**Background**

Bottling plants pack returnable bottles into crates and stack the crates on pallets. Our dealers need a palletizing robot arm for this work, supplied with its pedestal and a bottle gripper. They will also fit heavier grippers of their own. We are a specialist machine builder with a foundry and a machine shop, and plan 400 robots a year. The controller is a separate cabinet.

**Goals**

- Carry 300 kg, gripper included, at a reach of 3,159 mm from the swivel axis.
- Keep the load level everywhere.
- Swing 180° to each side at 90°/s; turn the tool 360° each way at 195°/s.
- Repeat a position within ±0.5 mm.
- Lift twenty bottles, 5 by 4 at 68 mm pitch and up to 260 mm tall, and set them into a crate of 400 by 300 mm with an opening of 370 by 270 mm. Crates arrive butted together and slightly out of place.
- Works cost of at most €40,000 without the controller.

**Constraints**

- Two shifts a day in a hall with splashes and broken glass. Greasing must not need dismantling.
- The mounting face of the arm stands 900 mm above the floor, as the line layout fixes it. The pedestal may cover 1,250 by 1,800 mm of floor.
- The arm alone weighs at most 2,100 kg, so that a fork-lift truck can set it.
- Tool face to ISO 9409-1-125-6-M10, for the dealers' grippers.
- Supply: 400 V three-phase and air at 6 bar.
- Safety to ISO 10218-1, with mechanical ends to the main motions.
- Our boring head ends at 100 mm diameter, and our foundry pours iron only up to 60 mm thick.

# The design

**What the load asks**

The payload weighs 300 × 9.81 = 2,943 N. At full reach it tips the base with 2,943 × 3.159 = 9.3 kN m. The arm's own links add about 6 kN m, an estimate. I double the sum for hard braking and design base and pedestal for 31 kN m.

**1. Four driven axes, and links that keep the wrist level**

A six-axis arm could hold the load level by control, but needs two more motors and reducers, both far out. Crates never tilt, so I drive only swivel (S), lower arm (L), forearm (U) and tool (T). Two parallelogram links level the wrist, which also serves the cost aim.

The lower arm is 1,250 mm and the forearm 1,400 mm between pivots. Opened to 170° they span 2,640 mm. With 270 mm from swivel to shoulder and 250 mm from wrist to tool, the reach is 3,160 mm.

The link pins are placed so that neither parallelogram folds flat. The rear link keeps a lever of at least 117 mm and the front link 208 mm, at both ends of travel. The payload's 250 mm offset, with the wrist's weight, then loads the rear link with about 8 kN.

**2. The forearm's motor stays at the shoulder**

A motor and reducer at the elbow weigh 32 + 52 = 84 kg and would add 84 × 9.81 × 1.25 = 1,030 N m to L. Instead, U turns a crank at the shoulder, and a push rod tilts the forearm.

The price is rod force. At full reach the rod's lever shrinks to 460 × sin 15° = 119 mm. Payload and wrist (about 360 kg) put 4.9 kN m on it, which is 41 kN; the forearm brings it to about 45 kN. The rod runs 114 mm inboard of U's reducer face, so this force would tilt the reducer with 5.1 kN m. A journal in the crank therefore carries the lower arm's right side in a spherical roller bearing, and the force closes between arm and crank.

**3. A spring for the lower arm, a weight for the forearm**

With the lower arm level, L must hold about 8,100 N m. Its motor and reducer give 35 N m × 164 × 0.85 = 4,880 N m. A larger drive costs more, and a counterweight for L would add swinging mass. Three nested coil springs in a can pull on a pin 115 mm behind the shoulder, with about 10 kN upright and 38 kN level. They return 38 × 0.113 = 4.3 kN m there; over the whole travel L holds at most about 4,300 N m.

The crank carries a counterweight, which leaves U about 3,500 N m of its 4,880. It is 140 mm thick, more than the foundry pours in iron, so it is cast steel.

**4. Swivel: speed, play and a stop beyond half a turn**

S, L and U each have a 5.5 kW motor of the same type. For S, gears of 18, 63 and 100 teeth and a 36:1 hollow reducer give 200:1, so 3,000 rpm becomes 90°/s. The peak of 7,840 N m on roughly 4,500 kg m² reaches that speed in about 0.9 s at full reach.

Our grinders finish only rounds, so gear flanks stay as hobbed. Standing before the reducer, both meshes' 0.3 mm of play shrinks to 0.3 / 125 / 36 × 3,159 = 0.21 mm at the tool.

A fixed lug cannot allow 180° each way. The turret's dog therefore pushes a slider along a bar, against a buffer backed by an aluminium tube. In an overrun the tube folds at about 75 kN. At full reach the payload brings 3.7 kJ and the arm perhaps half as much again, 5.5 kJ in all, and the drive may still push with 7.8 kN m. The tube stops them within 5.5 / (75 × 0.393 − 7.8) = 0.25 rad, or about 15°, and folds by 100 mm. A tube of 100 mm would be used up after 10° and 5 kJ, so this one is 160 mm long.

The dog's face is square out to its edge. It then still presses 18 mm inside the slider's edge, where bevelled corners would leave 7 mm. The saddle's sill sees about 430 MPa, more than S355 bears, so the saddle is tempered 42CrMo4. The outer screws' counterbores weaken it further; the stress there has to be worked out and, if too high, the sill raised.

**5. Castings and pivots**

At 400 a year, sand patterns pay and permanent dies do not. Turret, lower arm, crank, push rod and elbow casing are ductile iron. Forearm and wrist housing are A356 aluminium, because their weight loads both L and U. The forearm bolts to the iron elbow casing with ten M12. Payload and wrist bend this joint with 4.0 kN m, about 4.4 kN per upper screw.

The pivots at elbow, wrist, push rod and links run on opposed taper rollers, with shims to set out their play. The elbow's 33013 bearing has a 100 mm outer ring, the largest we can bore, around a 65 mm pin. Reducer pilots are wider and are milled, with 0.1 to 0.2 mm of play on the diameter.

**6. Cables through the middle**

The harness rises through the swivel sleeve and runs inside both arms, away from splashes and glass. Half a turn over 765 mm is 235° a metre, more than the 180° usual for jacketed cable. Wires and thin cables therefore lie loose in a wide sheath and twist singly; their life is to be tested.

**7. A gripper that centres from inside**

Butted crates leave no room for outside guides. Two steel tongues enter the opening, and their shoulders rest on the rim. The frame's corner blocks end 6.5 mm above the rims, as longer ones would strike the diagonal neighbours where rows also butt. Geared levers on a pneumatic rotary actuator lower the frame 387 mm, which brings these shoulders 27 mm below the feet of 260 mm bottles, so the crate is centred first. Twenty inflatable cuffs hold the necks at 2 bar. The head, 356 by 264 mm, passes the opening. Frame and tray are 304 stainless steel against splashes.

**8. Pedestal**

Four 100 × 8 mm box posts, plates and two webs under the base are welded in S235. An overrun twists the pedestal with 75 kN × 0.393 m = 29 kN m, or 9.5 kN a post. Over the posts' 295 mm of free length this gives about 45 MPa at a post's corner, even if the feet hold no moment. Of the eight M20 that hold the base, the worst loaded takes 18 kN from tipping, when the arm points across a corner.

**Making**

- Castings: 1° of draft and 3 mm of stock on most machined faces.
- Forearm and elbow casing: dowel holes reamed together, the two kept as a numbered pair.
- Links: eyes bored after welding, which sets the centres.
- Pins: turned from tempered 42CrMo4 and ground.
- Sheet-steel covers and brackets, pedestal plates: laser-cut; rubber gaskets die-cut.
- Bought: motors, reducers, bearings, seals, actuator, valves and cuffs.

**Assembly and service**

1. Join turret, swivel reducer and base; add gears, cover and motor.
2. Weld the balancer shut in a press and set it on its dowels.
3. Hang the lower arm and pin the balancer to it; hang the crank; fit reducers and motors.
4. Fit elbow casing, push rod, counterweight and forearm, then the bench-built wrist and the links.
5. Fit the gripper, draw in the harness and close the covers.
6. Anchor the pedestal and set the robot on it.

Pivots are greased through nipples, with exhaust plugs out to spare the seals. Two jacking screws hold the springs while the balancer's pin is drawn. The encoder battery has its own hatch.

**Check against the brief**

- 300 kg: both holding loads lie below the drives' rating by estimate; to be tested.
- Reach: met, 3,160 mm. Level load: met by the linkage.
- Swing: met, ±180° at 90°/s, with no speed in reserve. Tool: met, ±360° at 18,000 / (102 / 38 × 34) = 197°/s.
- Repeatability: to be tested; gear play alone takes 0.21 mm, and the reducers' play has to be added.
- Bottles and crate: sizes met, also where rows of crates butt, as the whole frame outside the crate stays at least 3.5 mm above the rims. Across the crate, 270 − 3 × 68 leaves 66 mm for a bottle; its diameter is to be asked. Grip and centring to be tested.
- Arm mass: about 1,820 kg by estimate; to be weighed.
- Pedestal: met, 1,100 by 1,600 mm of 1,250 by 1,800, and 900 mm high. Tool face: met, six M10 on 125 mm. Supply: met, 400 V motors and 6 bar air.
- Splashes, glass and two-shift duty: to be tested, once bearing and reducer life is worked out. Greasing without dismantling: nipples are provided; access to them is to be tested.
- ISO 10218-1: mechanical ends are provided for S, L and U, none for T, which stays open until the buyer says if it needs one. S's isn't shown to take a full overrun (see below); L's and U's have to be worked out at full speed. To be assessed with the controller.
- Cost: not costed; due before release, against €40,000. Four axes, one main motor size, the balancer and sand castings serve it.
- Boring and casting: bearing seats end at 100 mm, met; wider seats are milled. That no iron is over 60 mm thick has to be checked.

Weak spots, which stay open:

- The swivel's tube can fold by about 110 mm and needs 100 mm in a full overrun. Its folding load of 75 kN is an estimate, which a crushing test must confirm; below about 70 kN the tube must be longer. The tube is renewed after use.
- The gripper's lead twists 327° a metre and is a wear part; for 180° it must be 2 m long between its ties.
- The balancer springs depend on shot-peening, which the order must name; their fatigue life is still to be calculated.
- At L's forward stop the rear link clears the motor by only about 5 mm; if casting tolerances use that up, the link's pins must move out.

design.py (build123d, millimetres) builds the pieces and their assembly, and ends with product, the parts list, where each made piece names the folder of its shop programs. Its other words: bodies: what moves as one, the first standing still; joins: how the copies of a body hold; joints: a tree, each at 0 in the pose drawn; stops: copies that meet at the end of a range; loops: pins that close a linkage; couples: gears, screws, belts and cables; followers: pushed along until they touch; springs: their two ends; order: each copy with the way it comes from, and how far; show: about six seconds of the product at work; stands: false if it is held, hung or bolted down; mounted: what a wall, door or bench holds; pushed: stays until it is moved on; yearly: how many are made in a year; spec: the ratings, loads, sizes and flows of such a product; drives: what moves each axis; tools: tool points with their payload; unit: two parts of one bought reducer or screw; harnesses: wires and cables with their ends, holds and runs, cut to length; tolerances: datums, sizes and fits that matter, by piece. Part 1 of 6:

FILE: design.py
"""Four-axis palletizing robot, 300 kg payload, 3159 mm reach, on a pedestal and with a bottle gripper."""

import math
from collections import defaultdict
from contextlib import contextmanager
from functools import cache
from types import SimpleNamespace as Sizes

from build123d import *


# Each link has its own frame: x forward, y to the robot's left, z up, origin on its pivot.
# ---------------------------------------------------------------- pose and linkage
SWIVEL, LEAN, DROOP, TWIST = 16, 20, 33, -14  # S, L, U and T as the robot stands
SWIVEL_RANGE, LEAN_RANGE, DROOP_RANGE, TWIST_RANGE = (-180, 180), (-45, 90), (-15.5, 120), (-360, 360)
SHOULDER = (270, 880)
LOWER_ARM, FOREARM = 1250, 1400
FLANGE_X, FLANGE_Z = 250, -300
CRANK_PIN = (-458, 40)  # from the shoulder, and the forearm's tail pin from the elbow
REAR_PIN = (-290, 125)  # rear link, from shoulder and elbow
FRONT_PIN = (441, 347)  # front link, from elbow and wrist
ROD_Y, FRONT_LINK_Y, REAR_LINK_Y = -95, 170, 405
CENTRE = [(0, 0)]

# ---------------------------------------------------------------- shop standards
DRAFT, STOCK, LEAD_IN = 1, 3, 1
PRESS, CUP_PRESS, SLIP = 0.04, 0.02, 0.05  # interference of pins and of outer rings, and play, on the diameter
CONE_PRESS, BIG_PRESS = 0.025, 0.1  # interference of inner rings, and of pins and sleeves from 70 up
PILOT_PLAY = 0.15  # on pilots too wide for the boring head, which are milled
SHIM, SHIM_SOLD = 1, 2  # laminated shims, as fitted and as sold: each is peeled to its measured gap and the preload
BACKLASH = 0.03  # in modules, off the teeth of each gear
RAMP = (2, 3.5)  # lead-in of a lip seal's track, DIN 3760: deep, long
GREASE_PLUG, DRAIN_PLUG = Sizes(d=8, pitch=1, length=8, key=4), Sizes(d=20, pitch=1.5, length=10, key=10)  # DIN 906
GREASE_WAY = 4
SLOT_END = 2  # room at each end of a dowel's slot
PITCH = {3: 0.5, 4: 0.7, 5: 0.8, 6: 1, 8: 1.25, 10: 1.5, 12: 1.75, 16: 2, 20: 2.5}
CLEARANCE = {3: 3.4, 4: 4.5, 5: 5.5, 6: 6.6, 8: 9, 10: 11, 12: 13.5, 16: 17.5, 20: 22}
HEAD = {3: (5.5, 2.5), 4: (7, 3), 5: (8.5, 4), 6: (10, 5), 8: (13, 6), 10: (16, 8), 12: (18, 10), 16: (24, 14), 20: (30, 17)}  # ISO 4762
LARGE_WASHER = {10: (10.5, 30, 2.5), 12: (13, 37, 3)}  # ISO 7093


def polar(radius, angle, centre=(0, 0)):
    return (centre[0] + radius * math.cos(math.radians(angle)), centre[1] + radius * math.sin(math.radians(angle)))


def bolt_circle(count, diameter, start=0, centre=(0, 0)):
    return [polar(diameter / 2, start + 360 * k / count, centre) for k in range(count)]


def bolt_groups(each, diameter, step, start=0):
    """Three groups of bolts, between the three crankshafts of a cycloidal reducer."""
    return [polar(diameter / 2, start + 120 * g + step * (k - (each - 1) / 2)) for g in range(3) for k in range(each)]


def four(width, height, centre=(0, 0)):
    return [(centre[0] + a * width / 2, centre[1] + b * height / 2) for a, b in ((1, 1), (-1, 1), (-1, -1), (1, -1))]


# ---------------------------------------------------------------- pedestal
PEDESTAL_W, PEDESTAL_L = 820, 1500
PEDESTAL_H = 900
TOP_T, POST, PANEL_T, PANEL_H = 25, 100, 8, 560
POST_X, POST_Y = PEDESTAL_W / 2 - 60, PEDESTAL_L / 2 - 60
WEB_Y = 200  # two webs under the base
FOOT_L, FOOT_W, FOOT_T = 1100, 220, 20
ANCHORS = four(FOOT_L - 100, FOOT_W - 100)

# ---------------------------------------------------------------- base and swivel drive
BASE_HALF, BASE_T, DRUM_D, DRUM_H, DECK_Z = 360, 38, 490, 180, 144
BASE_BOLTS, BASE_DOWELS = four(640, 540) + four(540, 640), [(-220, 300), (220, 300)]
BOX_X, BOX_W, BOX_H, BOX_Z = -520, 290, 270, 145  # connector box: its face, width, height and middle
PLATE_T, GASKET_T, GASKET_FITTED = 4, 2, 1.6
PLATE_SCREWS = four(BOX_W - 22, BOX_H - 22) + [(0, s * (BOX_H / 2 - 11)) for s in (1, -1)] + [(s * (BOX_W / 2 - 11), 0) for s in (1, -1)]
POWER_INLET, ENCODER_INLET, USER_INLET = (0, -42), (72, -42), (82, 58)
INLET_CUTOUT, INLET_SCREWS, INLET_MODULE = (35, 112), four(32, 130), 14.6  # size 24 B housings, with six modules
AIR_PORTS = [(0, 55), (-34, 55), (34, 55), (-22, 88), (12, 88)]
PIPE_THREAD, PIPE_PITCH = 16.66, 1.337  # Rc 3/8
BLANK_COVERS, BLANK_SCREWS = [(64, 102)], four(28, 28)
BOARD_AT, BOARD_W, BOARD_H, BOARD_T, STANDOFF = (-80, 16), 150, 60, 1.6, 10
BATTERY_HATCH = Sizes(at=(-77, -74), length=86, width=64, rim=10, thick=3, screws=four(96, 74))  # opens on the board's two battery sockets
BATTERY_AT, BATTERY_SCREWS = (0, -18), [(-36, 0), (36, 0)]  # on the back of the hatch's cover
SLIDER, SLIDER_H, SLIDER_TRAVEL = 40, 78, 65  # the swivel's stop on the cable duct
STOP_BUFFER, CRUSH_TUBE = Sizes(d=46, length=15), Sizes(d=38, wall=3.5, length=160)
SADDLE_GAP = SLIDER_TRAVEL + SLIDER / 2 + STOP_BUFFER.length + CRUSH_TUBE.length
SADDLE_X, SADDLE_Z, SADDLE_T, SADDLE_HALF = -393, 174, 50, SADDLE_GAP + 34
SADDLE_SILL, SADDLE_H, SADDLE_BOLTS, STOP_BAR_D, STOP_BAR_Z = 32, 86, (-66, -24, 24, 66), 30, 60
SLIDER_Z = SADDLE_SILL + 3
BOARD_HOLES = four(100, BOARD_H - 10)
S_REDUCER = Sizes(case=450, pilot=380, carrier=340, bore=138, low=DRUM_H - 6, seat=236, high=275, hub=305)
S_CASE_BOLTS, S_CARRIER_BOLTS = bolt_circle(16, 415, 11.25), bolt_groups(5, 265, 18)
S_DRAIN_TURN, S_DRAIN_R = 300, 61.5  # the grease drain, under the reducer and between two groups of its bolts
SLEEVE_BORE, SLEEVE_LINER_BORE = 88, 78
S_MODULE, S_PINION, S_IDLER, S_GEAR, S_FACE = 2.5, 18, 63, 100, 30
S_TRAIN, S_MOTOR_TURN = 240, 280  # directions from the swivel axis to the idler, and from there to the motor
GEAR_LOBES = (160, 108, 52)
IDLER_AT = polar(S_MODULE * (S_GEAR + S_IDLER) / 2, S_TRAIN)
S_MOTOR_AT = polar(S_MODULE * (S_IDLER + S_PINION) / 2, S_MOTOR_TURN, IDLER_AT)
S_GEAR_SCREWS = bolt_circle(6, 140)
GEAR_SEAT, GEAR_COVER_T, S_MOTOR_Z = 350, 16, 500
GEAR_COVER_SCREWS = [polar(147, S_TRAIN + a) for a in (90, 135, 180, 225, 270)] + [polar(97, a, IDLER_AT) for a in (5, 150, 200)]
GEAR_COVER_DOWEL, GEAR_COVER_JACKS = [polar(147, S_TRAIN + 160)], [polar(147, S_TRAIN + a) for a in (60, 112, 202, 248, 300)]
GEAR_COVER_INLET, GEAR_COVER_VENT = [polar(62, 170, IDLER_AT)], [polar(119, 20)]  # for grease
GEAR_COVER_DOWEL_H = 14  # out of the turret
MAST_Z, MAST_H, MAST_TURN, MAST_SCREWS = GEAR_SEAT + 24, 350, -90, [(-86, 18), (-86, -18)]
HARNESS_CLAMP, CLAMP_PLATE_T = Sizes(length=30, width=59, high=42, bore=30, screws=[(0, 20), (0, -20)]), 5  # DIN 3015 group 4
MAST_X, MAST_FACE, CLAMP_DROP = -66, -33, 60
S_SHANK, NEEDLE_OD, NEEDLE_L, NEEDLE_Z = 55, 68, 25, GEAR_SEAT + 24  # the pinion runs in an NK 55/25 next to its teeth
SHROUD_SCREWS = [(S_MOTOR_AT[1] + y, S_MOTOR_Z - 13) for y in (-60, 15)]
FAN_Z = 590

# ---------------------------------------------------------------- turret and shoulder drives
DISC_D, DISC_Z, DISC_T = 720, 285, 23
TURRET_R, TURRET_WALL, WAIST_Z, SILL_Z = 295, 18, 455, 700
CHEEK_Y, CHEEK_R, RING_D = 222, 205, 370
RING_Y = {1: 345, -1: 325}
HUB_Y, HUB_R = 215, 185  # the faces of lower arm and crank that meet the reducers
REDUCER = Sizes(flange=325, pilot=284, carrier=250, face=HUB_Y - 6, seat=285, heads=287, back=310)
RING_BOLTS, CARRIER_BOLTS = bolt_circle(16, 304, 11.25), bolt_groups(4, 200, 20)
ADAPTER_RIM, ADAPTER_H = 20, 40
ADAPTER_INLET, ADAPTER_OUTLET, ADAPTER_JACKS = [(0, -120)], [(0, 120)], bolt_circle(2, 304)
PRINT_D = 60  # core print on the shoulder axis
END_CAP_D, END_CAP_T = 65, 10  # closes the L reducer's grease room
ARM_BEARING = Sizes(d=55, od=100, b=31, sphere=90, face=-153, floor=-119)  # carries the lower arm's right side on the crank
JOURNAL_D, JOURNAL_HEAD, CRANK_BACK = 80, (90, 6), -161  # the journal also closes the U reducer's grease room
STOP_RING_R, STOP_RING_Y = 262, -272
LEAN_STOPS, FOLD_STOP = (-47, 91.5), 61  # L at the two lugs of the stop ring, and U - L at which the crank meets its pad
STOP_HOLES = [polar(238, a, SHOULDER) for a in range(-15, 151, 15)]
DOG_R, DOG_T, DOG_SCREWS = 392, 30, [(0, 23), (0, -23)]
DOG_DOWEL, DOG_SUNK = 20, 12  # the dowel takes the blow
BUFFERS, BUFFER_Z = [(395, 150), (395, -120)], 710  # the lower arm meets them just before the front lug
CABLE_LUG_AT, CABLE_PAD = (212, 648), (266, 520)
LIFTING_HOLES = four(230, 88, (-60, 684))
SHELF_Z, SHELF_Y = 770, 325  # the pad that carries the link bracket and the outer trunnion block
BRACKET_BOLTS = [(x, SHELF_Y) for x in (-215, -170, -125)] + [(50, SHELF_Y + 13)]
BRACKET_DOWELS, BRACKET_SLOT_DEEP = [(-192, SHELF_Y - 10), (-92, SHELF_Y - 10)], 16

# ---------------------------------------------------------------- servo motors (flanges as IEC 180 and 130 frames)
MAIN_MOTOR = Sizes(side=176, plate=18, pilot=114.3, bolts=200, screw=12, shaft=35, reach=79, key=10, keyway=3.3, stator=175, brake=245, encoder=285, rotor=96, socket=40)
WRIST_MOTOR = Sizes(side=130, plate=12, pilot=110, bolts=145, screw=8, shaft=22, reach=50, key=6, keyway=2.8, stator=115, brake=160, encoder=195, rotor=66, socket=17)
ENCODER_SOCKET = 17  # sockets: M40 and M17

# ---------------------------------------------------------------- balancer, inside
BALANCER_Y, TRUNNION_X, BALANCER_PIN = 147, -325, (-115, 0)
CAN_D, CAN_WALL, CAN_REAR, CAN_FRONT = 273, 12.5, -205, 250
TRUNNION_HALF, BLOCK_T = 150, 50  # from the can's axis to a block's inner face
BLOCK_Y = [BALANCER_Y + side * (TRUNNION_HALF + BLOCK_T / 2) for side in (1, -1)]
BLOCK_BOLTS, BLOCK_DOWELS, BLOCK_DOWEL_D = (-54, 54), (-22, 22), 16  # the dowels take the pull, 19 kN to a block
BLOCK_HALF, BLOCK_R, BLOCK_SEAT, BLOCK_FOOT = 68, 48, 22, SHELF_Z - SHOULDER[1]
BALANCER_BEARING = Sizes(d=35, od=72, b=28, sphere=63, shoulder=65)  # at both trunnions and in the eye: 85 kN static, for a pull of 38
OUTER_SPRING = Sizes(wire=28, d=236, coils=6, free=440, seat=0)  # seat: its step on the spring plate
INNER_SPRING = Sizes(wire=21, d=170, coils=8.5, free=434, seat=6)
CORE_SPRING = Sizes(wire=15, d=120, coils=12.5, free=440, seat=12)
PULL_ROD_D, PULL_ROD_L, EYE_REACH, ROD_EYE_R, ROD_EYE_T = 40, 541, 95, 50, 40
CIRCLIP = Sizes(thick=2.5, groove=75, slot=2.65)  # DIN 472 for a bore of 72
BUSH_D, BUSH_L, BUSH_COLLAR, WIPER_D, WIPER_T = 46, 30, 4, 52, 7
CAN_HEAD_T, ROD_GUIDE = 22, Sizes(d=64, rear=-87, front=53, flange=104, thick=14, screws=bolt_circle(4, 84, 45))
LID_JACKS, ROD_FLATS, CLEVIS_Y = bolt_circle(2, 80), 36, 87
PIN_HEAD = Sizes(d=48, thick=10, sunk=4, flat=14)  # the keeper lies on a step in the balancer pin's head, and against its flat
KEEPER_L, KEEPER_W, KEEPER_T, KEEPER_SCREWS = 30, 48, 5, [(35, 13), (35, -13)]
PIN_NOW = polar(-BALANCER_PIN[0], 180 - LEAN, (SHOULDER[0] - TRUNNION_X, 0))  # from the trunnions
PULL_ROD_END = math.hypot(*PIN_NOW) - EYE_REACH - PULL_ROD_L
SPRING_FITTED = CAN_FRONT - 10 - PULL_ROD_END

# ---------------------------------------------------------------- arms and their pivots
ARM_FRONT, ARM_REAR, ARM_HALF, ARM_WALL = 130, -40, 135, 12
FORK_IN, FORK_OUT, CASING_HALF = 106, 160, 100
HATCH_X, HATCH_Z, HATCH_W, HATCH_H, COVER_T = -46, 620, 150, 130, 2
HATCH_SCREWS = four(HATCH_W - 24, HATCH_H - 24)
CASING_HATCH = (168, 100)
STOP_AT, STOP_Y, STOP_T = (55, 275), -155, 74
STOP_SCREWS, STOP_FRONT = four(50, 44), [(42, -42), (62, 5)]
STOP_PAD = Sizes(length=80, width=50, high=20, plate=6, screws=[(-22, 0), (22, 0)])
CRANK_EDGE_R, CRANK_EDGE_TURN = 130, 100  # the crank's upper edge touches this round at this angle
ELBOW_PADS, ELBOW_PAD_X = [(-42, 1024), (42, 1024)], -38  # the casing's tail meets these when the arms are 171 degrees open
SPLIT_X, SPLIT_T, SPLIT_LOW, SPLIT_HIGH = 270, 25, -12, 200  # the bolted joint of casing and forearm
SPLIT_BOLTS = [(y, z) for z in (SPLIT_LOW + 15, SPLIT_HIGH - 15) for y in (-72, -36, 0, 36, 72)]
SPLIT_DOWELS = [(54, SPLIT_LOW + 15), (-54, SPLIT_HIGH - 15)]  # reamed through both castings while they are bolted up; they stay a numbered pair
SPLIT_WASHER = Sizes(bore=13, d=30, thick=6)  # DIN 7349: 65 kN of preload press the aluminium with 115 MPa
BELLY_X, BELLY_Z = 900, -36  # hatch under the forearm
FOREARM_PADS, CASING_MOUNTS = [(570, 163), (1070, 111)], four(220, 120)  # for the user's equipment
ROD_HALF, ROD_HOLE = 28, (-111, 949)
LUG_R, LUG_T, LUG_GAP = 62, 39, 3  # fork lugs at push rod and wrist
LINK_BOSS_R, LINK_BOSS_L, LINK_OFFSET = 55, 85, 108  # LINK_OFFSET: from the cap's seat to the link's middle
EYE_R, EYE_T, EYE_NECK, LINK_TUBE = 45, 40, 95, 50
ELBOW_HUB, HUB_CUPS, AXLE_TRACK, AXLE_ROOT = (180, 292), (219, 251), 75, 1.2  # HUB_CUPS: the backs of the outer rings
LINK_LIP, HUB_LIP = 50, 88  # cast shoulders behind seals and outer rings
CAP_T = 8
SUPPORT_H, SUPPORT_T, SUPPORT_SCREWS = 72, 3, [(-20, 0), (-36, 0)]  # cable supports
LINK_BEARING = Sizes(name="30208", d=40, od=80, t=19.75, b=18, c=16, grams=420)
FORK_BEARING = Sizes(name="30210", d=50, od=90, t=21.75, b=20, c=17, grams=540)
ELBOW_BEARING = Sizes(name="33013", d=65, od=100, t=27, b=27, c=21, grams=750)  # the boring head ends at 100
LINK_CAP = Sizes(d=110, spigot=5, screws=bolt_circle(4, 95, 45), screw=6, bearing=LINK_BEARING)
FORK_CAP = Sizes(d=124, spigot=4, screws=bolt_circle(4, 107, 45), screw=6, bearing=FORK_BEARING)
ELBOW_CAP = Sizes(d=168, spigot=8, screws=bolt_circle(4, 144, 45), screw=8, bearing=ELBOW_BEARING)
HUB_CAP = Sizes(d=126, spigot=4, screws=bolt_circle(4, 113, 45), screw=6, bearing=ELBOW_BEARING)
NIPPLE_AT = [(0, 22)]
FORK_EXHAUST, ELBOW_EXHAUST, LINK_EXHAUST = 24.5, 34, 71  # the grease outlets, from the caps' seats
SEAL_CAP_T = 16

# ---------------------------------------------------------------- wrist
WRIST_HALF, WRIST_DECK, T_MOTOR_Z = 120, -110, -80
T_REDUCER = Sizes(case=220, pilot=176, carrier=160, bore=78, low=-272, seat=-195, high=-178, hub=-160)
T_MODULE, T_PINION, T_GEAR, T_FACE, T_SHANK = 1.5, 38, 102, 18, 65
T_AXIS, T_GEAR_CASE = (FLANGE_X, 0), 166
T_MOTOR_AT = (FLANGE_X, -T_MODULE * (T_PINION + T_GEAR) / 2)
T_CASE_BOLTS, T_GEAR_SCREWS = bolt_circle(16, 202, 11.25), bolt_circle(4, 92, 45)
FLANGE_D, FLANGE_PILOT, WRIST_BORE = 180, 80, 53  # tool face: ISO 9409-1-125-6-M10
TOOL_BOLTS, FLANGE_BOLTS, TOOL_DOWEL = bolt_circle(6, 125), bolt_groups(2, 135, 20, 90), [polar(62.5, 30)]
WRIST_PAD, HORN_PAD, HORN_PAD_X = (290, 120), (76, 190), 466
OUTLET_AT, OUTLET_SCREWS, OUTLETS = (255, WRIST_HALF - 20, 55), [(-25, -30), (25, -30)], [(38, -20), (38, 20)]  # the tool's socket and air port
OUTLET_TIE = (92, 90)
WRIST_INLET, WRIST_VENT = [(310, 40)], [(205, 40)]  # for grease
T_DRAIN_R, T_DRAIN_Z = 34.5, 19  # the grease drain in the tool flange, under the reducer

# ---------------------------------------------------------------- gripper, z from the tool face
SPIDER_HUB, SPIDER_FLAT, SPIDER_LOW, SPIDER_BLOCK = 96, 45, -72, 50
SPIDER_ANGLE, SPIDER_R = 23, 315
SPIDER_TURNS = (SPIDER_ANGLE, 180 - SPIDER_ANGLE, 180 + SPIDER_ANGLE, -SPIDER_ANGLE)
HANGER_D, HANGER_L = 20, 180
TRAY_L, TRAY_W, TRAY_H, TRAY_T = 776, 500, 55, 3
TRAY_Z = SPIDER_LOW - HANGER_L
TRAY_BOLTS = [(x, TRAY_Z - 30) for x in (108, -108)]
SIDE_Y, SIDE_T, SIDE_L, SIDE_LOW = 215, 8, 330, -465
BEAM_X, BEAM_W, BEAM_H = 135, 40, 60
BEAM_SCREWS, BEAM_SLOT = [(0, 15), (0, -15)], (12, 8)
LEVER_MODULE, LEVER_TEETH, LEVER_Z, LEVER_TIP, LEVER_Y, LEVER_T = 4, 22, -365, (350, 36), 228, 8
LEVER_X = LEVER_MODULE * LEVER_TEETH / 2
LEVER_HUB_SCREWS = bolt_circle(4, 52, 45)
SHAFT_D, SHAFT_HALF, CROSS_PIN_Y = 20, 254, 247.5
SHAFT_KEY = Sizes(shaft=SHAFT_D, key=6, length=63, seat=3.5, keyway=2.8)  # DIN 6885 A, in the actuator's hollow shaft and in the stop arm
DRIVE_KEY_Y, DRIVE_SCREW_Y, SET_SCREW_L = -117, -95, 8  # a set screw bears on each key
FRAME_L, FRAME_W, FRAME_H, FRAME_T, FRAME_Z = 524, 472, 45, 8, -563
FINGER, GUIDE_L = 40, 620
GUIDES = four(FRAME_L - 2 * FRAME_T - FINGER, FRAME_W - 2 * FRAME_T - FINGER)
GUIDE_BUSH_D, GUIDE_BUSH_L, GUIDE_BUSH_H, GUIDE_BUSH_SCREWS = 28, 140, 16, [(-22, 0), (22, 0)]
CRATE_L, CRATE_W, CRATE_RIM, CRATE_PLAY = 400, 300, 15, 1  # a Euro-module crate, outside; its opening is 370 x 270
TONGUE = Sizes(shoulder=-44, land=-51, tip=-75, taper=16, tab_w=10, tab_l=26, tab_bend=30)  # of a crate guide, from its top
CENTRING_SWING = 68  # the frame drops 387 and has centred the crate before a bottle of 260 enters it
STOP_ARM = Sizes(y=170, reach=70, tail=20, tip=85, w=40, t=60, turn=18)  # on the front lever shaft, between two shock absorbers
DAMPER = Sizes(y=185, d=20, pitch=1.5, length=70, stroke=10, rod=8, nut=6, block=25, proud=12)  # proud: its stop face, from its block
THROTTLE_H = 32
TRAY_TIE = (-20, -180)
STAY_FOOT = (246, FRAME_Z)
STAY_TOP = (LEVER_X + LEVER_TIP[0], LEVER_Z + LEVER_TIP[1])
STAY_L, STAY_EYE = math.dist(STAY_FOOT, STAY_TOP), 22
HEAD_L, HEAD_W, HEAD_TOP_T, HEAD_T, HEAD_LOW_T = 356, 264, 30, 60, 12
HEAD_Z = SIDE_LOW - HANGER_L
BOTTLE_PITCH = 68  # a crate of 5 x 4 bottles
BOTTLES = [(BOTTLE_PITCH * (i - 2), BOTTLE_PITCH * (j - 1.5)) for j in range(4) for i in range(5)]
HEAD_HANGERS = four(2 * BEAM_X, 2 * BOTTLE_PITCH)
HEAD_SCREWS = four(3 * BOTTLE_PITCH, 2 * BOTTLE_PITCH) + four(HEAD_L - 24, HEAD_W - 24)
HEAD_INLET = CENTRE
VALVE_SCREWS, SENSOR_AT = four(76, 110), (335, 229)
CUFF_BORE, GALLERY_D, GALLERY_W, GALLERY_Z = 46, BOTTLE_PITCH + 3, 6, 30  # the bores' grooves run into each other
GALLERY_CUTTER, GALLERY_OFF = 40, 16  # the outer rows are notched inward only, so that the block's sides stay closed


# ================================================================ drawing helpers
def at_x(side, x, points):
    """Places on a face that looks along +x or -x; points are (y, z)."""
    return [Plane((x, y, z), x_dir=(0, side, 0), z_dir=(side, 0, 0)).location for y, z in points]


def at_y(side, y, points):
    """Places on a face that looks left (1) or right (-1); points are (x, z)."""
    return [Plane((x, y, z), x_dir=(-side, 0, 0), z_dir=(0, side, 0)).location for x, z in points]


def at_z(side, z, points):
    """Places on a face that looks up (1) or down (-1); points are (x, y)."""
    return [Plane((x, y, z), x_dir=(1, 0, 0), z_dir=(0, 0, side)).location for x, y in points]


def hub(x, y, radius):
    """A round of an outline, given by its centre."""
    return (x, y, 0, radius)


def outline(corners):
    """A face through corners (x, y), rounded corners (x, y, radius) and hubs, anticlockwise."""
    nodes = [(Vector(c[0], c[1]), *(*c[2:], 0, 0)[:2]) for c in corners]
    lines = []
    for (a, _, ra), (b, _, rb) in zip(nodes, nodes[1:] + nodes[:1]):
        way = (b - a).normalized().rotate(Axis.Z, math.degrees(math.asin((ra - rb) / (b - a).length)))
        out = way.rotate(Axis.Z, -90)
        lines.append([a + out * ra, b + out * rb, way])
    edges = []
    for (_, radius, round_), before, after in zip(nodes, lines[-1:] + lines, lines):
        back = radius * math.tan(math.radians(before[2].get_angle(after[2])) / 2)
        before[1], after[0] = before[1] - before[2] * back, after[0] + after[2] * back
        if radius or round_:
            edges.append(Edge.make_tangent_arc(before[1], before[2], after[0]))
    face = Face(Wire(edges + [Edge.make_line(a, b) for a, b, _ in lines]))
    return face if face.normal_at().Z > 0 else -face


def oblong(x0, x1, y0, y1, radius=0):
    return [(x0, y0, radius), (x1, y0, radius), (x1, y1, radius), (x0, y1, radius)]


def mirrored(half):
    """An outline that is symmetric about its first axis, from its lower half."""
    return half + [(c[0], -c[1], *c[2:]) for c in reversed(half)]


def creases(solid):
    """The edges at which two faces meet at an angle."""
    faces = defaultdict(list)
    for face in solid.faces():
        for edge in face.edges():
            faces[edge].append(face)
    return ShapeList(e for e, f in faces.items() if len(f) == 2 and f[0].normal_at(e @ 0.5).get_angle(f[1].normal_at(e @ 0.5)) > 15)


def slab(axis, corners, low, high, edge=0, parting=None, within=None):
    """An outline drawn out along x, y or z from low to high: drafted from a parting, trimmed to a second view, its edges rounded."""
    plane, sign = {"x": (Plane.YZ, 1), "y": (Plane.XZ, -1), "z": (Plane.XY, 1)}[axis]
    start = low if parting is None else parting
    face = plane.offset(sign * start) * outline(corners)
    with BuildPart() as body:
        for end in {low, high} - {start}:
            extrude(face if sign * (end - start) > 0 else -face, abs(end - start), taper=0 if parting is None else DRAFT)
        if within:
            add(within, mode=Mode.INTERSECT)
        if edge:
            fillet(creases(body.part), edge)
    return body.part


def chamfered(profile):
    """The corners (radius, z) of a profile of (diameter, z); a third number is a chamfer at that corner, a fourth its length along z."""
    points = [Vector(p[0] / 2, p[1]) for p in profile]
    corners = []
    for k, p in enumerate(profile):
        ways = ((near - points[k]).normalized() for near in (points[k - 1], points[(k + 1) % len(points)]))
        corners += [points[k] + Vector(w.X * p[2], w.Y * p[-1]) for w in ways] if len(p) > 2 else [points[k]]
    return corners


def turned(profile, edge=0):
    """A body of revolution about z."""
    with BuildPart() as body:
        with BuildSketch(Plane.XZ):
            Polygon(*chamfered(profile), align=None)
        revolve(axis=Axis.Z)
        if edge:
            fillet(creases(body.part), edge)
    return body.part


def round_bar(d, low, high):
    return Solid.make_cylinder(d / 2, high - low, Plane.XY.offset(low))


def boss(places, d, depth, rise=STOCK, edge=2):
    """Cast bosses: drafted, with stock on their faces."""
    root = d + 2 * (depth + rise) * math.tan(math.radians(DRAFT))
    with Locations(*places):
        add(turned([(0, -depth), (root, -depth), (d, rise), (0, rise)], edge))


# ---------------------------------------------------------------- machined features; each is also entered in the piece's hole table
HOLE_TABLE = []


def machine(kind, places, tool, **sizes):
    HOLE_TABLE.append(Sizes(kind=kind, places=places, **sizes))
    with Locations(*places):
        add(tool, mode=Mode.SUBTRACT)


def faced(places, d, inner=0, above=STOCK):
    """A raised round face, cut clean."""
    machine("face", places, round_bar(d, 0, above + 1), d=d, inner=inner, above=above)


def spot_faced(places, d, inner=0, above=STOCK):
    machine("spot", places, round_bar(d, 0, above + 1), d=d, inner=inner, above=above)


def milled(places, length, width, above=STOCK, radius=11):
    """A flat, pocket or slot with round corners; the places lie on its floor."""
    machine("flat", places, slab("z", oblong(-length / 2, length / 2, -width / 2, width / 2, radius), 0, above + 1), length=length, width=width, above=above, radius=radius)


def bored(places, d, depth, lead_in=LEAD_IN, fit=True, gap=None):
    """A bore with a lead-in; H7 if it fits. gap: from and to which depth it crosses a fork."""
    mouth = [(d, -lead_in), (d + 2 * lead_in, 0)] if lead_in else [(d, 0)]
    far = [(d + 2 * lead_in, -depth), (d, lead_in - depth)] if gap else [(d, -depth)]
    machine("bore", places, turned([(0, -depth), *far, *mouth, (0, 0)]), d=d, depth=depth, lead_in=lead_in, fit=fit, gap=gap)


def grooved(places, d, width, off=0):
    """A groove in a bore, or a notch that runs off its axis along y; the places lie on its floor."""
    tool = slab("z", [hub(0, 0, d / 2), hub(0, off, d / 2)], 0, width) if off else round_bar(d, 0, width)
    machine("groove", places, tool, d=d, width=width, off=off)


def cored(places, d, depth):
    machine("core", places, round_bar(d, -depth, 0), d=d, depth=depth)


def drilled(places, d, depth, through=True, sink=0, tip=False):
    mouth = [(d, (d - sink) / 2), (sink, 0)] if sink else [(d, 0)]
    machine("drill", places, turned([(0, -depth - 0.3 * d * tip), (d, -depth), *mouth, (0, 0)]), d=d, depth=depth, through=through, sink=sink)


def ream_drill(d):
    return round(d) - (0.2 if d < 13 else 0.5)


def reamed(places, d, depth, through=True):
    """An H7 hole; a blind one is drilled 2 deeper."""
    tool = round_bar(d, -depth, 0) if through else turned([(0, -depth - 2), (ream_drill(d), -depth - 2), (ream_drill(d), -depth), (d, -depth), (d, 0), (0, 0)])
    machine("ream", places, tool, d=d, depth=depth, through=through)


def dowel_slot(side, z, dowel, pin, d, depth):
    """A dowel's slot in a face that looks up (1) or down (-1). It points at the pin or pilot that locates the piece, which the dowel only keeps from turning"""
    turn = math.degrees(math.atan2(pin[1] - dowel[1], pin[0] - dowel[0]))
    milled([at_z(side, z - side * depth, [dowel])[0] * Rot(0, 0, side * turn)], d + 2 * SLOT_END, d + SLIP, depth, (d - 1) / 2)


def key_seat(places, key):
    """A closed keyway in a shaft, along y; the places lie on its floor."""
    slot = [hub(0, end * (key.length - key.key) / 2, key.key / 2) for end in (1, -1)]
    machine("key_seat", places, slab("z", slot, 0, key.seat + 1), slot=slot, width=key.key, length=key.length, depth=key.seat)


def tapped(places, d, depth, through=False, pitch=None):
    """A metric thread, coarse unless a pitch is given; a blind one is drilled three pitches deeper."""
    pitch = pitch or PITCH[d]
    core, deep = round(d - pitch, 1), depth + 3 * pitch
    tool = round_bar(d, -depth, 0) if through else turned([(0, -deep), (core, -deep), (core, -depth), (d, -depth), (d, 0), (0, 0)])
    machine("tap", places, tool, d=d, depth=depth, through=through, pitch=pitch)


def plug_seat(places, wall=0, plug=GREASE_PLUG):
    """The thread for a taper plug: blind, or through a wall."""
    tapped(places, plug.d, wall or plug.length + 3, bool(wall), plug.pitch)


def grease_inlet(place, reach):
    """The thread for a nipple, and the way from it to the bearing."""
    drilled([place], 6 - PITCH[6], reach)
    tapped([place], 6, 7)


def exhaust(centre, y, radius, angle, bore):
    """A port in the round of a pivot's housing, between bearing and seal. Its plug is out while the pivot is greased"""
    return Sizes(at=Pos(centre[0], y, centre[1]) * Rot(0, 90 - angle, 0) * Pos(0, 0, radius), wall=radius - bore / 2)


def exhaust_ports(ports):
    for port in ports:
        plug_seat([port.at])
        drilled([port.at], GREASE_WAY, port.wall + 0.5)


def around(place, points, lift=0):
    return [place * Pos(x, y, lift) for x, y in points]


def cap_seat(place, cap, sunk=0):
    """The face and tapped holes for a bearing cap."""
    if sunk:
        spot_faced([place], cap.d + 6, cap.bearing.od - 10, sunk)
    else:
        faced([place], cap.d + 6, cap.bearing.od - 10)
    tapped(around(place, cap.screws), cap.screw, 2 * cap.screw)


def fork_bores(centre, middle, half, cap, gap, sunk=0):
    """Both lugs of a fork, bored in line."""
    seats = [at_y(side, middle + side * half, [centre])[0] for side in (-1, 1)]
    for seat in seats:
        cap_seat(seat, cap, sunk)
    bored(seats[:1], cap.bearing.od - CUP_PRESS, 2 * half, gap=(half - gap, half + gap))


def link_bores(seat):
    """A link pivot's housing: two bearings against a shoulder, and a seal behind it."""
    cap_seat(seat, LINK_CAP)
    bored([seat], LINK_BEARING.od - CUP_PRESS, 70)
    bored([seat * Pos(0, 0, -70)], 62, 10, 0.5)
    cored([seat * Pos(0, 0, -80)], LINK_LIP, LINK_BOSS_L - 79)


# ================================================================ castings: skin, core, and the machined piece
@cache
def base_skin():
    lug = [(BASE_HALF, 215, 10), (BASE_HALF, BASE_HALF, 20), (215, BASE_HALF, 10), (200, 312, 20), (-200, 312, 20)]
    foot = [(*polar(math.hypot(x, y), math.degrees(math.atan2(y, x)) + turn), r) for turn in (0, 90, 180, 270) for x, y, r in lug]
    with BuildPart() as skin:
        add(slab("z", foot, -STOCK, BASE_T, 2, -STOCK))
        boss(at_z(1, DRUM_H, CENTRE), DRUM_D, DRUM_H - 10)
        fillet([e for e in skin.edges().filter_by(GeomType.CIRCLE) if e.radius > 200 and abs(e.arc_center.Z - BASE_T) < 0.1], 14)
        add(slab("z", oblong(290, BASE_HALF, -48, 48, 12), -STOCK, BASE_T - 3, 2, -STOCK))  # locating lug
        add(slab("x", oblong(-120, 120, 14, DRUM_H - 8, 16), BOX_X + 40, -180))  # cable duct
        add(slab("z", oblong(SADDLE_X - 27, SADDLE_X + 27, -102, 102, 6), DRUM_H - 20, SADDLE_Z + STOCK))
        add(slab("x", oblong(-BOX_W / 2, BOX_W / 2, BOX_Z - BOX_H / 2, BOX_Z + BOX_H / 2, 14), BOX_X, BOX_X + 85, 3))
    return skin.part


@cache
def base_core():
    with BuildPart() as core:
        add(turned([(0, -40), (DRUM_D - 36, -40), (DRUM_D - 42, DECK_Z - STOCK), (0, DECK_Z - STOCK)], 14))
        add(round_bar(216, 0, DECK_Z))
        add(slab("x", oblong(-104, 104, 30, DECK_Z - 8, 12), BOX_X + 30, -150))
        add(slab("x", oblong(22 - BOX_W / 2, BOX_W / 2 - 22, BOX_Z - BOX_H / 2 + 22, BOX_Z + BOX_H / 2 - 22, 14), BOX_X - 20, BOX_X + 70, 8))
    return core.part


def make_base():
    with BuildPart() as base:
        add(base_skin())
        add(base_core(), mode=Mode.SUBTRACT)
        milled(at_z(-1, 0, CENTRE), 2 * BASE_HALF + 10, 2 * BASE_HALF + 10)
        spot_faced(at_z(-1, DECK_Z, CENTRE), 310, 210)
        milled([BASE_SUPPORT * Pos(-18, 0)], 56, 76)
        tapped(around(BASE_SUPPORT, CLAMP_FOOT_SCREWS), 6, 14)
        milled(at_z(1, SADDLE_Z, [(SADDLE_X, 0)]), 60, 224)
        tapped(at_z(1, SADDLE_Z, [(SADDLE_X, y) for y in SADDLE_BOLTS]), 16, SADDLE_Z - DECK_Z + 8, True)
        faced(at_z(1, DRUM_H, CENTRE), DRUM_D + 4, 90)
        bored(at_z(1, DRUM_H, CENTRE), S_REDUCER.carrier + PILOT_PLAY, DRUM_H - S_REDUCER.low)
        bored(at_z(1, S_REDUCER.low, CENTRE), 100, S_REDUCER.low - DECK_Z + STOCK + 1)
        drilled(at_z(1, S_REDUCER.low, S_CARRIER_BOLTS), CLEARANCE[16], S_REDUCER.low - DECK_Z)
        spot_faced(at_z(1, BASE_T - 2, BASE_BOLTS), 44, above=2)
        drilled(at_z(1, BASE_T - 2, BASE_BOLTS), CLEARANCE[20], BASE_T - 2)
        reamed(at_z(1, BASE_T, BASE_DOWELS), 20, BASE_T)  # locating holes
        tapped(around(PLATE_SEAT, PLATE_SCREWS), 6, 14)
        tapped([EARTH_SEAT], 5, 9)
        drilled(at_z(1, S_REDUCER.low, [polar(S_DRAIN_R, S_DRAIN_TURN)]), 10, S_REDUCER.low - S_DRAIN.position.Z, False, tip=True)
        drilled([S_DRAIN], DRAIN_PLUG.d - DRAIN_PLUG.pitch, DRUM_D / 2 - S_DRAIN_R, False, tip=True)
        plug_seat([S_DRAIN], plug=DRAIN_PLUG)
    return base.part


BASE_SUPPORT, CLAMP_FOOT_SCREWS = at_z(-1, DECK_Z, [(-158, 0)])[0], [(-26, 18), (-26, -18)]
EARTH_SEAT = at_x(-1, BOX_X + 70, [(-70, 185)])[0]
S_DRAIN = Rot(0, 0, S_DRAIN_TURN) * at_x(1, DRUM_D / 2 + 0.6, [(0, (DECK_Z + S_REDUCER.low) / 2)])[0]
PLATE_SEAT = at_x(-1, BOX_X, [(0, BOX_Z)])[0]


def turret_shell(inset, low, high):
    """The drum, which leans forward above its waist and is cut off by the slanted front."""
    radius, lean = TURRET_R - inset, 1.18
    with BuildPart() as shell:
        for z in (low, WAIST_Z + inset / 2, high):
            front = 15 + lean * max(z - WAIST_Z - inset / 2, 0)
            with BuildSketch(Plane.XY.offset(z)):
                add(outline([hub(-5, 0, radius), hub(front, 0, radius)]))
        loft(ruled=True)
        add(slab("y", [(314 - inset, WAIST_Z), (800, WAIST_Z), (800, 800), (436 - inset, 800)], -400, 400), mode=Mode.SUBTRACT)
    return shell.part


def gear_lobes(radii, low, high):
    """Three rounds, about the swivel axis, the idler and the pinion."""
    with BuildPart() as lobes:
        with BuildSketch(Plane.XY.offset(low)) as plan:
            for centre, radius in zip((*CENTRE, IDLER_AT, S_MOTOR_AT), radii):
                with Locations(centre):
                    Circle(radius)
            fillet([v for v in plan.vertices() if abs(v.Y) > 1 and sum(e.distance_to(v) < 0.01 for e in plan.edges()) > 1 and min(abs(v.Y - c[1]) for c in (IDLER_AT, S_MOTOR_AT)) > 0.01], 6)
        extrude(amount=high - low)
    return lobes.part


def swung(corner, lean, centre=(0, 0)):
    """Where a point (x, z) of a link lies when the link leans forward about a centre."""
    return polar(math.hypot(*corner), math.degrees(math.atan2(corner[1], corner[0])) - lean, centre)


STOP_REAR = [swung((CRANK_EDGE_R + STOP_PAD.high, along), FOLD_STOP - CRANK_EDGE_TURN) for along in (165, 165 + STOP_PAD.length)]  # the stop block's rear flank


@cache
def turret_skin():
    floor = DISC_Z + DISC_T
    cheek = [(60, 462, 10), (110, 470, 40), (398, 712, 60), hub(*SHOULDER, CHEEK_R), (60, 800, 100)]
    belly = [(-398, 762, 28), (-385, 650, 120), (-270, 552, 120), (-110, 552, 30), (-100, 440, 28), (40, 440, 28), (75, 762, 28)]
    stand = [(-145, 300), (-145, 346), (-212, 346, 48), (-218, 640, 40), (-257, 680, 20), (-257, SHELF_Z + STOCK), (-440, SHELF_Z + STOCK), (-440, 700, 20), (-318, 490, 40), (-318, 300)]
    deck = [(-400, -40), (-222, -40), (-222, 218, 215), (72, 218), (72, 400), (-400, 400)]
    stop_ring = [polar(195, -50, SHOULDER), (*polar(STOP_RING_R + 2, -24, SHOULDER), 20), hub(*SHOULDER, STOP_RING_R), (*polar(STOP_RING_R + 2, 157, SHOULDER), 20), polar(195, 178, SHOULDER)]
    inner_y = BLOCK_Y[1]
    with BuildPart() as skin:
        add(turret_shell(0, floor - 5, SILL_Z))
        add(turned([(0, S_REDUCER.seat - STOCK), (DRUM_D - 10, S_REDUCER.seat - STOCK), (DRUM_D - 6, DISC_Z), (DISC_D, DISC_Z), (DISC_D - 2, floor), (0, floor)], 4))
        add(turret_shell(TURRET_WALL, floor, SILL_Z + 10), mode=Mode.SUBTRACT)
        add(slab("z", oblong(-500, 62, -500, -56, 20), floor, 900), mode=Mode.SUBTRACT)  # open quarter for the swivel motor
        add(slab("x", oblong(8, 270, 640, 900, 50), -500, 0), mode=Mode.SUBTRACT)  # room for the balancer
        for side in (1, -1):
            add(slab("y", cheek, *sorted((side * CHEEK_Y, side * 302)), 8))
            boss(at_y(side, side * RING_Y[side], [SHOULDER]), RING_D, RING_Y[side] - 280, edge=5)
        add(slab("y", stop_ring, STOP_RING_Y, -CHEEK_Y - 10))
        rear = [swung(corner, LEAN_STOPS[0], SHOULDER) for corner in STOP_REAR]
        x, z = swung((STOP_AT[0] + STOP_FRONT[0][0], STOP_AT[1] + STOP_FRONT[0][1]), LEAN_STOPS[1])
        front = math.degrees(math.atan2(z, x))
        add(slab("y", [*rear, (*polar(285, 156, SHOULDER), 12), polar(215, 160, SHOULDER)], STOP_RING_Y + 4, 4 - CHEEK_Y, 2))  # lugs for the lower arm's stop block
        add(slab("y", [polar(198, front, SHOULDER), polar(198, -56, SHOULDER), (*polar(288, -34, SHOULDER), 12), polar(288, front, SHOULDER)], STOP_RING_Y + 4, -185, 4))
        add(slab("y", belly, 292, 366, 24))
        add(slab("x", [(280, 300), (344, 300), (344, 420, 200), (372, 600, 200), (372, 745, 14), (280, 745)], -30, 84, 12))  # column under the link bracket
        for x in (-24, 62):  # its ribs
            add(slab("x", [(335, 302), (353, 302), (355, 420, 200), (380, 575, 60), (380, 605), (365, 620), (335, 620)], x, x + 16, 4))
        add(slab("z", [(x, SHELF_Y + y, 8) for x, y in ((-396, -29), (22, -29), (22, -3), (65, -3), (65, 29), (-396, 29))], 730, SHELF_Z + STOCK))
        add(slab("y", stand, inner_y - 27, inner_y + 27, 3))  # takes half the balancer's pull
        add(slab("z", deck, 612, 638, within=Pos(-5, 0) * round_bar(2 * TURRET_R - TURRET_WALL, 600, 650)))  # ties the stand to the left cheek
        add(slab("y", oblong(-88, -40, 452, 696, 6), 274, 325))  # ties the shelf to the drum
        add(slab("y", [(-305, 735, 12), (-410, 735, 12), (-305, 535, 12)], inner_y - 40, inner_y - 5), mode=Mode.SUBTRACT)
        add(gear_lobes(GEAR_LOBES, floor - 5, GEAR_SEAT + STOCK))
        add(slab("z", oblong(330, 416, -42, 42, 12), DISC_Z + 6, floor + 16, 4))  # lug for the dog
        for turn in (45, 90, 135):
            add(Rot(0, 0, turn) * slab("z", oblong(285, 350, -55, 55, 12), floor - 8, floor + 12, 4))
        x, z = CABLE_PAD
        add(slab("y", [(305, z - 55), (328, z + STOCK), (x - 4, z + STOCK, 3), (x - 4, z - 20, 6)], -15, 15))  # pad for a cable support
        boss(at_y(1, 376, LIFTING_HOLES), 44, 30)
        boss(at_z(1, BUFFER_Z, BUFFERS), 44, 40)
    return skin.part

@cache
def turret_core():
    with BuildPart() as core:
        add(gear_lobes((135, 86, 34), 299, 420))  # gear case
        add(Pos(*IDLER_AT) * round_bar(50, 290, S_REDUCER.hub), mode=Mode.SUBTRACT)
        add(turned([(0, 200), (352, 200), (352, 281), (262, 281), (262, 320), (0, 320)]))
        for side in (1, -1):
            add(slab("y", [(108, 672, 14), (108, 545, 14), (150, 545, 20), (215, 605, 20), (215, 672, 14)], *sorted((side * 200, side * 330))))
            add(slab("y", [(96, 684, 16), (96, 520, 16), (140, 520, 30), (325, 676, 8)], *sorted((side * 280, side * 335))))
            add(slab("y", [(84, 770, 14), (84, 496, 14), (112, 500, 14), (352, 722, 8), (270, 706, 170), (160, 730, 120), (120, 790, 14)], *sorted((side * 215, side * 252))))
            add(at_y(side, side * CHEEK_Y, [SHOULDER])[0] * turned([(328, -8), (368, -8), (368, 34), (328, 34)], 6))  # lightening
        add(slab("y", [(-12, 340, 14), (60, 340, 14), (60, 724, 14), (-50, 724, 14), (-50, 475, 14), (-12, 475, 14)], 262, 322))  # pockets behind column and shelf
        add(slab("y", [(-355, 724, 14), (-348, 665, 60), (-258, 585, 60), (-94, 585, 14), (-94, 724, 14)], 290, 330))
    return core.part


DOG_SEAT = at_z(-1, DISC_Z + 9, [(DOG_R, 0)])[0]
TURRET_SUPPORT = Pos(CABLE_PAD[0], 0, CABLE_PAD[1]) * Rot(0, 0, 180)
LUG_SEATS = {side: at_y(side, side * 280, [CABLE_LUG_AT])[0] * Rot(0, 0, 90 - 90 * side) for side in (1, -1)}


def block_holes(row):
    return [(TRUNNION_X + x, y) for y in BLOCK_Y for x in row]


def make_turret():
    with BuildPart() as turret:
        add(turret_skin())
        add(turret_core(), mode=Mode.SUBTRACT)
        faced(at_z(-1, S_REDUCER.seat, CENTRE), DRUM_D, 345)
        bored(at_z(-1, S_REDUCER.seat, CENTRE), S_REDUCER.pilot + PILOT_PLAY, 28)
        tapped(at_z(-1, S_REDUCER.seat, S_CASE_BOLTS), 12, 24)
        milled(at_z(-1, DISC_Z + 9, [(395, 0)]), 52, 96)
        tapped(around(DOG_SEAT, DOG_SCREWS), 12, 20)
        reamed([DOG_SEAT], DOG_DOWEL, 19, False)
        for centre, d, inner in ((*CENTRE, 326, 264), (IDLER_AT, 222, 166), (S_MOTOR_AT, 112, 62)):
            spot_faced(at_z(1, GEAR_SEAT, [centre]), d, inner)
        tapped(at_z(1, GEAR_SEAT, GEAR_COVER_SCREWS), 8, 18)
        reamed(at_z(1, GEAR_SEAT, GEAR_COVER_DOWEL), 8, 16, False)
        spot_faced(at_z(1, S_REDUCER.hub - STOCK, [IDLER_AT]), 56)
        reamed(at_z(1, S_REDUCER.hub - STOCK, [IDLER_AT]), 20, 22, False)
        milled(at_z(1, SHELF_Z, [(38, SHELF_Y + 14)]), 58, 40)
        for y, length, middle in ((SHELF_Y, 434, -187), (BLOCK_Y[1], 200, -348)):
            milled(at_z(1, SHELF_Z, [(middle, y)]), length, 66)
        tapped(at_z(1, SHELF_Z, block_holes(BLOCK_BOLTS)), 16, 32)
        reamed(at_z(1, SHELF_Z, block_holes(BLOCK_DOWELS)), BLOCK_DOWEL_D, 21, False)
        tapped(at_z(1, SHELF_Z, BRACKET_BOLTS), 16, 30)
        reamed(at_z(1, SHELF_Z, BRACKET_DOWELS), 10, 18, False)
        milled([TURRET_SUPPORT * Pos(-17, 0)], 58, 54)
        tapped(around(TURRET_SUPPORT, SUPPORT_SCREWS), 6, 12)
        spot_faced(at_z(1, BUFFER_Z, BUFFERS), 48)
        tapped(at_z(1, BUFFER_Z, BUFFERS), 8, 24)
        for side in (1, -1):
            rim, seat = (at_y(side, side * y, [SHOULDER]) for y in (RING_Y[side], REDUCER.seat))
            faced(rim, RING_D + 6, 320)
            bored(rim, REDUCER.flange + 9, RING_Y[side] - REDUCER.seat, fit=False)
            bored(seat, REDUCER.pilot + PILOT_PLAY, REDUCER.seat - CHEEK_Y + 1)
            tapped(around(seat[0], RING_BOLTS), 12, 24)
            tapped(around(LUG_SEATS[side], SUPPORT_SCREWS), 6, 12)
        drilled(at_y(-1, STOP_RING_Y, STOP_HOLES), 17.5, 24, False)  # for the movable range stops
        spot_faced(at_y(1, 376, LIFTING_HOLES), 48)
        tapped(at_y(1, 376, LIFTING_HOLES), 16, 26)  # for the fork-lift brackets
    return turret.part


@cache
def gear_cover_skin():
    half = MAIN_MOTOR.side / 2 + 4
    with BuildPart() as skin:
        add(gear_lobes(GEAR_LOBES, GEAR_SEAT - STOCK, GEAR_SEAT + GEAR_COVER_T + 2))
        boss(at_z(1, MAST_Z, CENTRE), 204, 12)
        with Locations(S_MOTOR_AT):
            add(turned([(0, GEAR_SEAT + 5), (98, GEAR_SEAT + 5), (104, 420), (160, S_MOTOR_Z - 20), (0, S_MOTOR_Z - 20)]))
            add(slab("z", oblong(-half, half, -half, half, 14), S_MOTOR_Z - 26, S_MOTOR_Z + STOCK, 2))
    return skin.part


@cache
def gear_cover_core():
    return Pos(*S_MOTOR_AT) * turned([(0, 320), (60, 320), (60, 440), (0, 440)])


MAST_SEAT = Pos(0, 0, MAST_Z) * Rot(0, 0, MAST_TURN)
TOWER_NIPPLE = Pos(S_MOTOR_AT[0], S_MOTOR_AT[1] - 63.7, 445) * Rot(115, 0, 0)  # its grease fills the room under the motor's seal and goes on through the needle bearing


def make_gear_cover():
    top = at_z(1, S_MOTOR_Z, [S_MOTOR_AT])
    with BuildPart() as cover:
        add(gear_cover_skin())
        add(gear_cover_core(), mode=Mode.SUBTRACT)
        milled(at_z(-1, GEAR_SEAT, [(-25, -86)]), 380, 510)
        reamed(at_z(-1, GEAR_SEAT, [IDLER_AT]), 20, 9, False)
        dowel_slot(-1, GEAR_SEAT, *GEAR_COVER_DOWEL, IDLER_AT, 8, GEAR_COVER_DOWEL_H + 1)
        tapped(at_z(-1, GEAR_SEAT, GEAR_COVER_JACKS), 8, GEAR_COVER_T + 2, True)  # for jacking screws
        tapped(at_z(-1, GEAR_SEAT, GEAR_COVER_INLET), 6, GEAR_COVER_T + 2, True)
        plug_seat(at_z(-1, GEAR_SEAT, GEAR_COVER_VENT), GEAR_COVER_T + 2)
        grease_inlet(TOWER_NIPPLE, 35)
        milled(top, 200, 200)
        bored(top, MAIN_MOTOR.pilot, 5)
        bored(at_z(1, S_MOTOR_Z - 5, [S_MOTOR_AT]), 72, 23)
        bored(at_z(1, S_MOTOR_Z - 28, [S_MOTOR_AT]), NEEDLE_OD - PRESS, S_MOTOR_Z - 28 - NEEDLE_Z, 0)
        tapped(around(top[0], bolt_circle(4, MAIN_MOTOR.bolts, 45)), 12, 26, True)
        spot_faced(at_z(1, MAST_Z, CENTRE), 210, 96)
        bored(at_z(1, MAST_Z, CENTRE), 120, 12)
        bored(at_z(1, GEAR_SEAT + 12, CENTRE), 106, 16, 0, False)
        tapped(around(MAST_SEAT, MAST_SCREWS), 6, 14)
        spot_faced(at_z(1, GEAR_SEAT + GEAR_COVER_T, GEAR_COVER_SCREWS), 18, above=2)
        drilled(at_z(-1, GEAR_SEAT, GEAR_COVER_SCREWS), CLEARANCE[8], GEAR_COVER_T + 2)
        for side in (1, -1):
            tapped(at_x(side, S_MOTOR_AT[0] + side * (MAIN_MOTOR.side / 2 + 4), SHROUD_SCREWS), 6, 14)
    return cover.part


@cache
def motor_adapter_skin():
    half = MAIN_MOTOR.side / 2 + 3
    with BuildPart() as skin:
        boss(at_z(1, ADAPTER_RIM, CENTRE), REDUCER.flange, ADAPTER_RIM + STOCK)
        add(slab("z", oblong(-half, half, -half, half, 20), 10, ADAPTER_H + STOCK, 2, 10))
    return skin.part


def make_motor_adapter():
    with BuildPart() as adapter:
        add(motor_adapter_skin())
        faced(at_z(-1, 0, CENTRE), REDUCER.flange + 6, 50)
        bored(at_z(-1, 0, CENTRE), REDUCER.pilot - 4, 9)
        tapped(at_z(-1, 0, ADAPTER_JACKS), 8, ADAPTER_RIM + STOCK, True)  # for jacking screws
        milled(at_z(1, ADAPTER_H, CENTRE), 196, 196)
        bored(at_z(1, ADAPTER_H, CENTRE), MAIN_MOTOR.pilot, 5)
        bored(at_z(1, ADAPTER_H - 5, CENTRE), 72, 23)  # seal seat
        bored(at_z(1, ADAPTER_H - 28, CENTRE), 62, 16, 0, False)
        tapped(at_z(1, ADAPTER_H, bolt_circle(4, MAIN_MOTOR.bolts, 45)), 12, 20)
        spot_faced(at_z(1, ADAPTER_RIM, RING_BOLTS + ADAPTER_INLET + ADAPTER_OUTLET), 24)
        drilled(at_z(1, ADAPTER_RIM, RING_BOLTS), CLEARANCE[12], ADAPTER_RIM)
        tapped(at_z(1, ADAPTER_RIM, ADAPTER_INLET), 6, ADAPTER_RIM - 9, True)  # for grease
        plug_seat(at_z(1, ADAPTER_RIM, ADAPTER_OUTLET), ADAPTER_RIM - 9)
    return adapter.part


ARM_SUPPORT = at_x(-1, 110, [(0, HATCH_Z)])[0] * Rot(0, 0, 90)  # the cable supports stand opposite the hatches
CASING_SUPPORT, FOREARM_SUPPORT = at_y(-1, 76, [CASING_HATCH])[0], at_z(-1, 102, [(BELLY_X, 0)])[0]


def support_pad(seat):
    """A hollow in a core, which leaves the pad for a cable support."""
    add(seat * slab("z", oblong(-50, 6, -16, 16, 8), -20, 0, 3), mode=Mode.SUBTRACT)
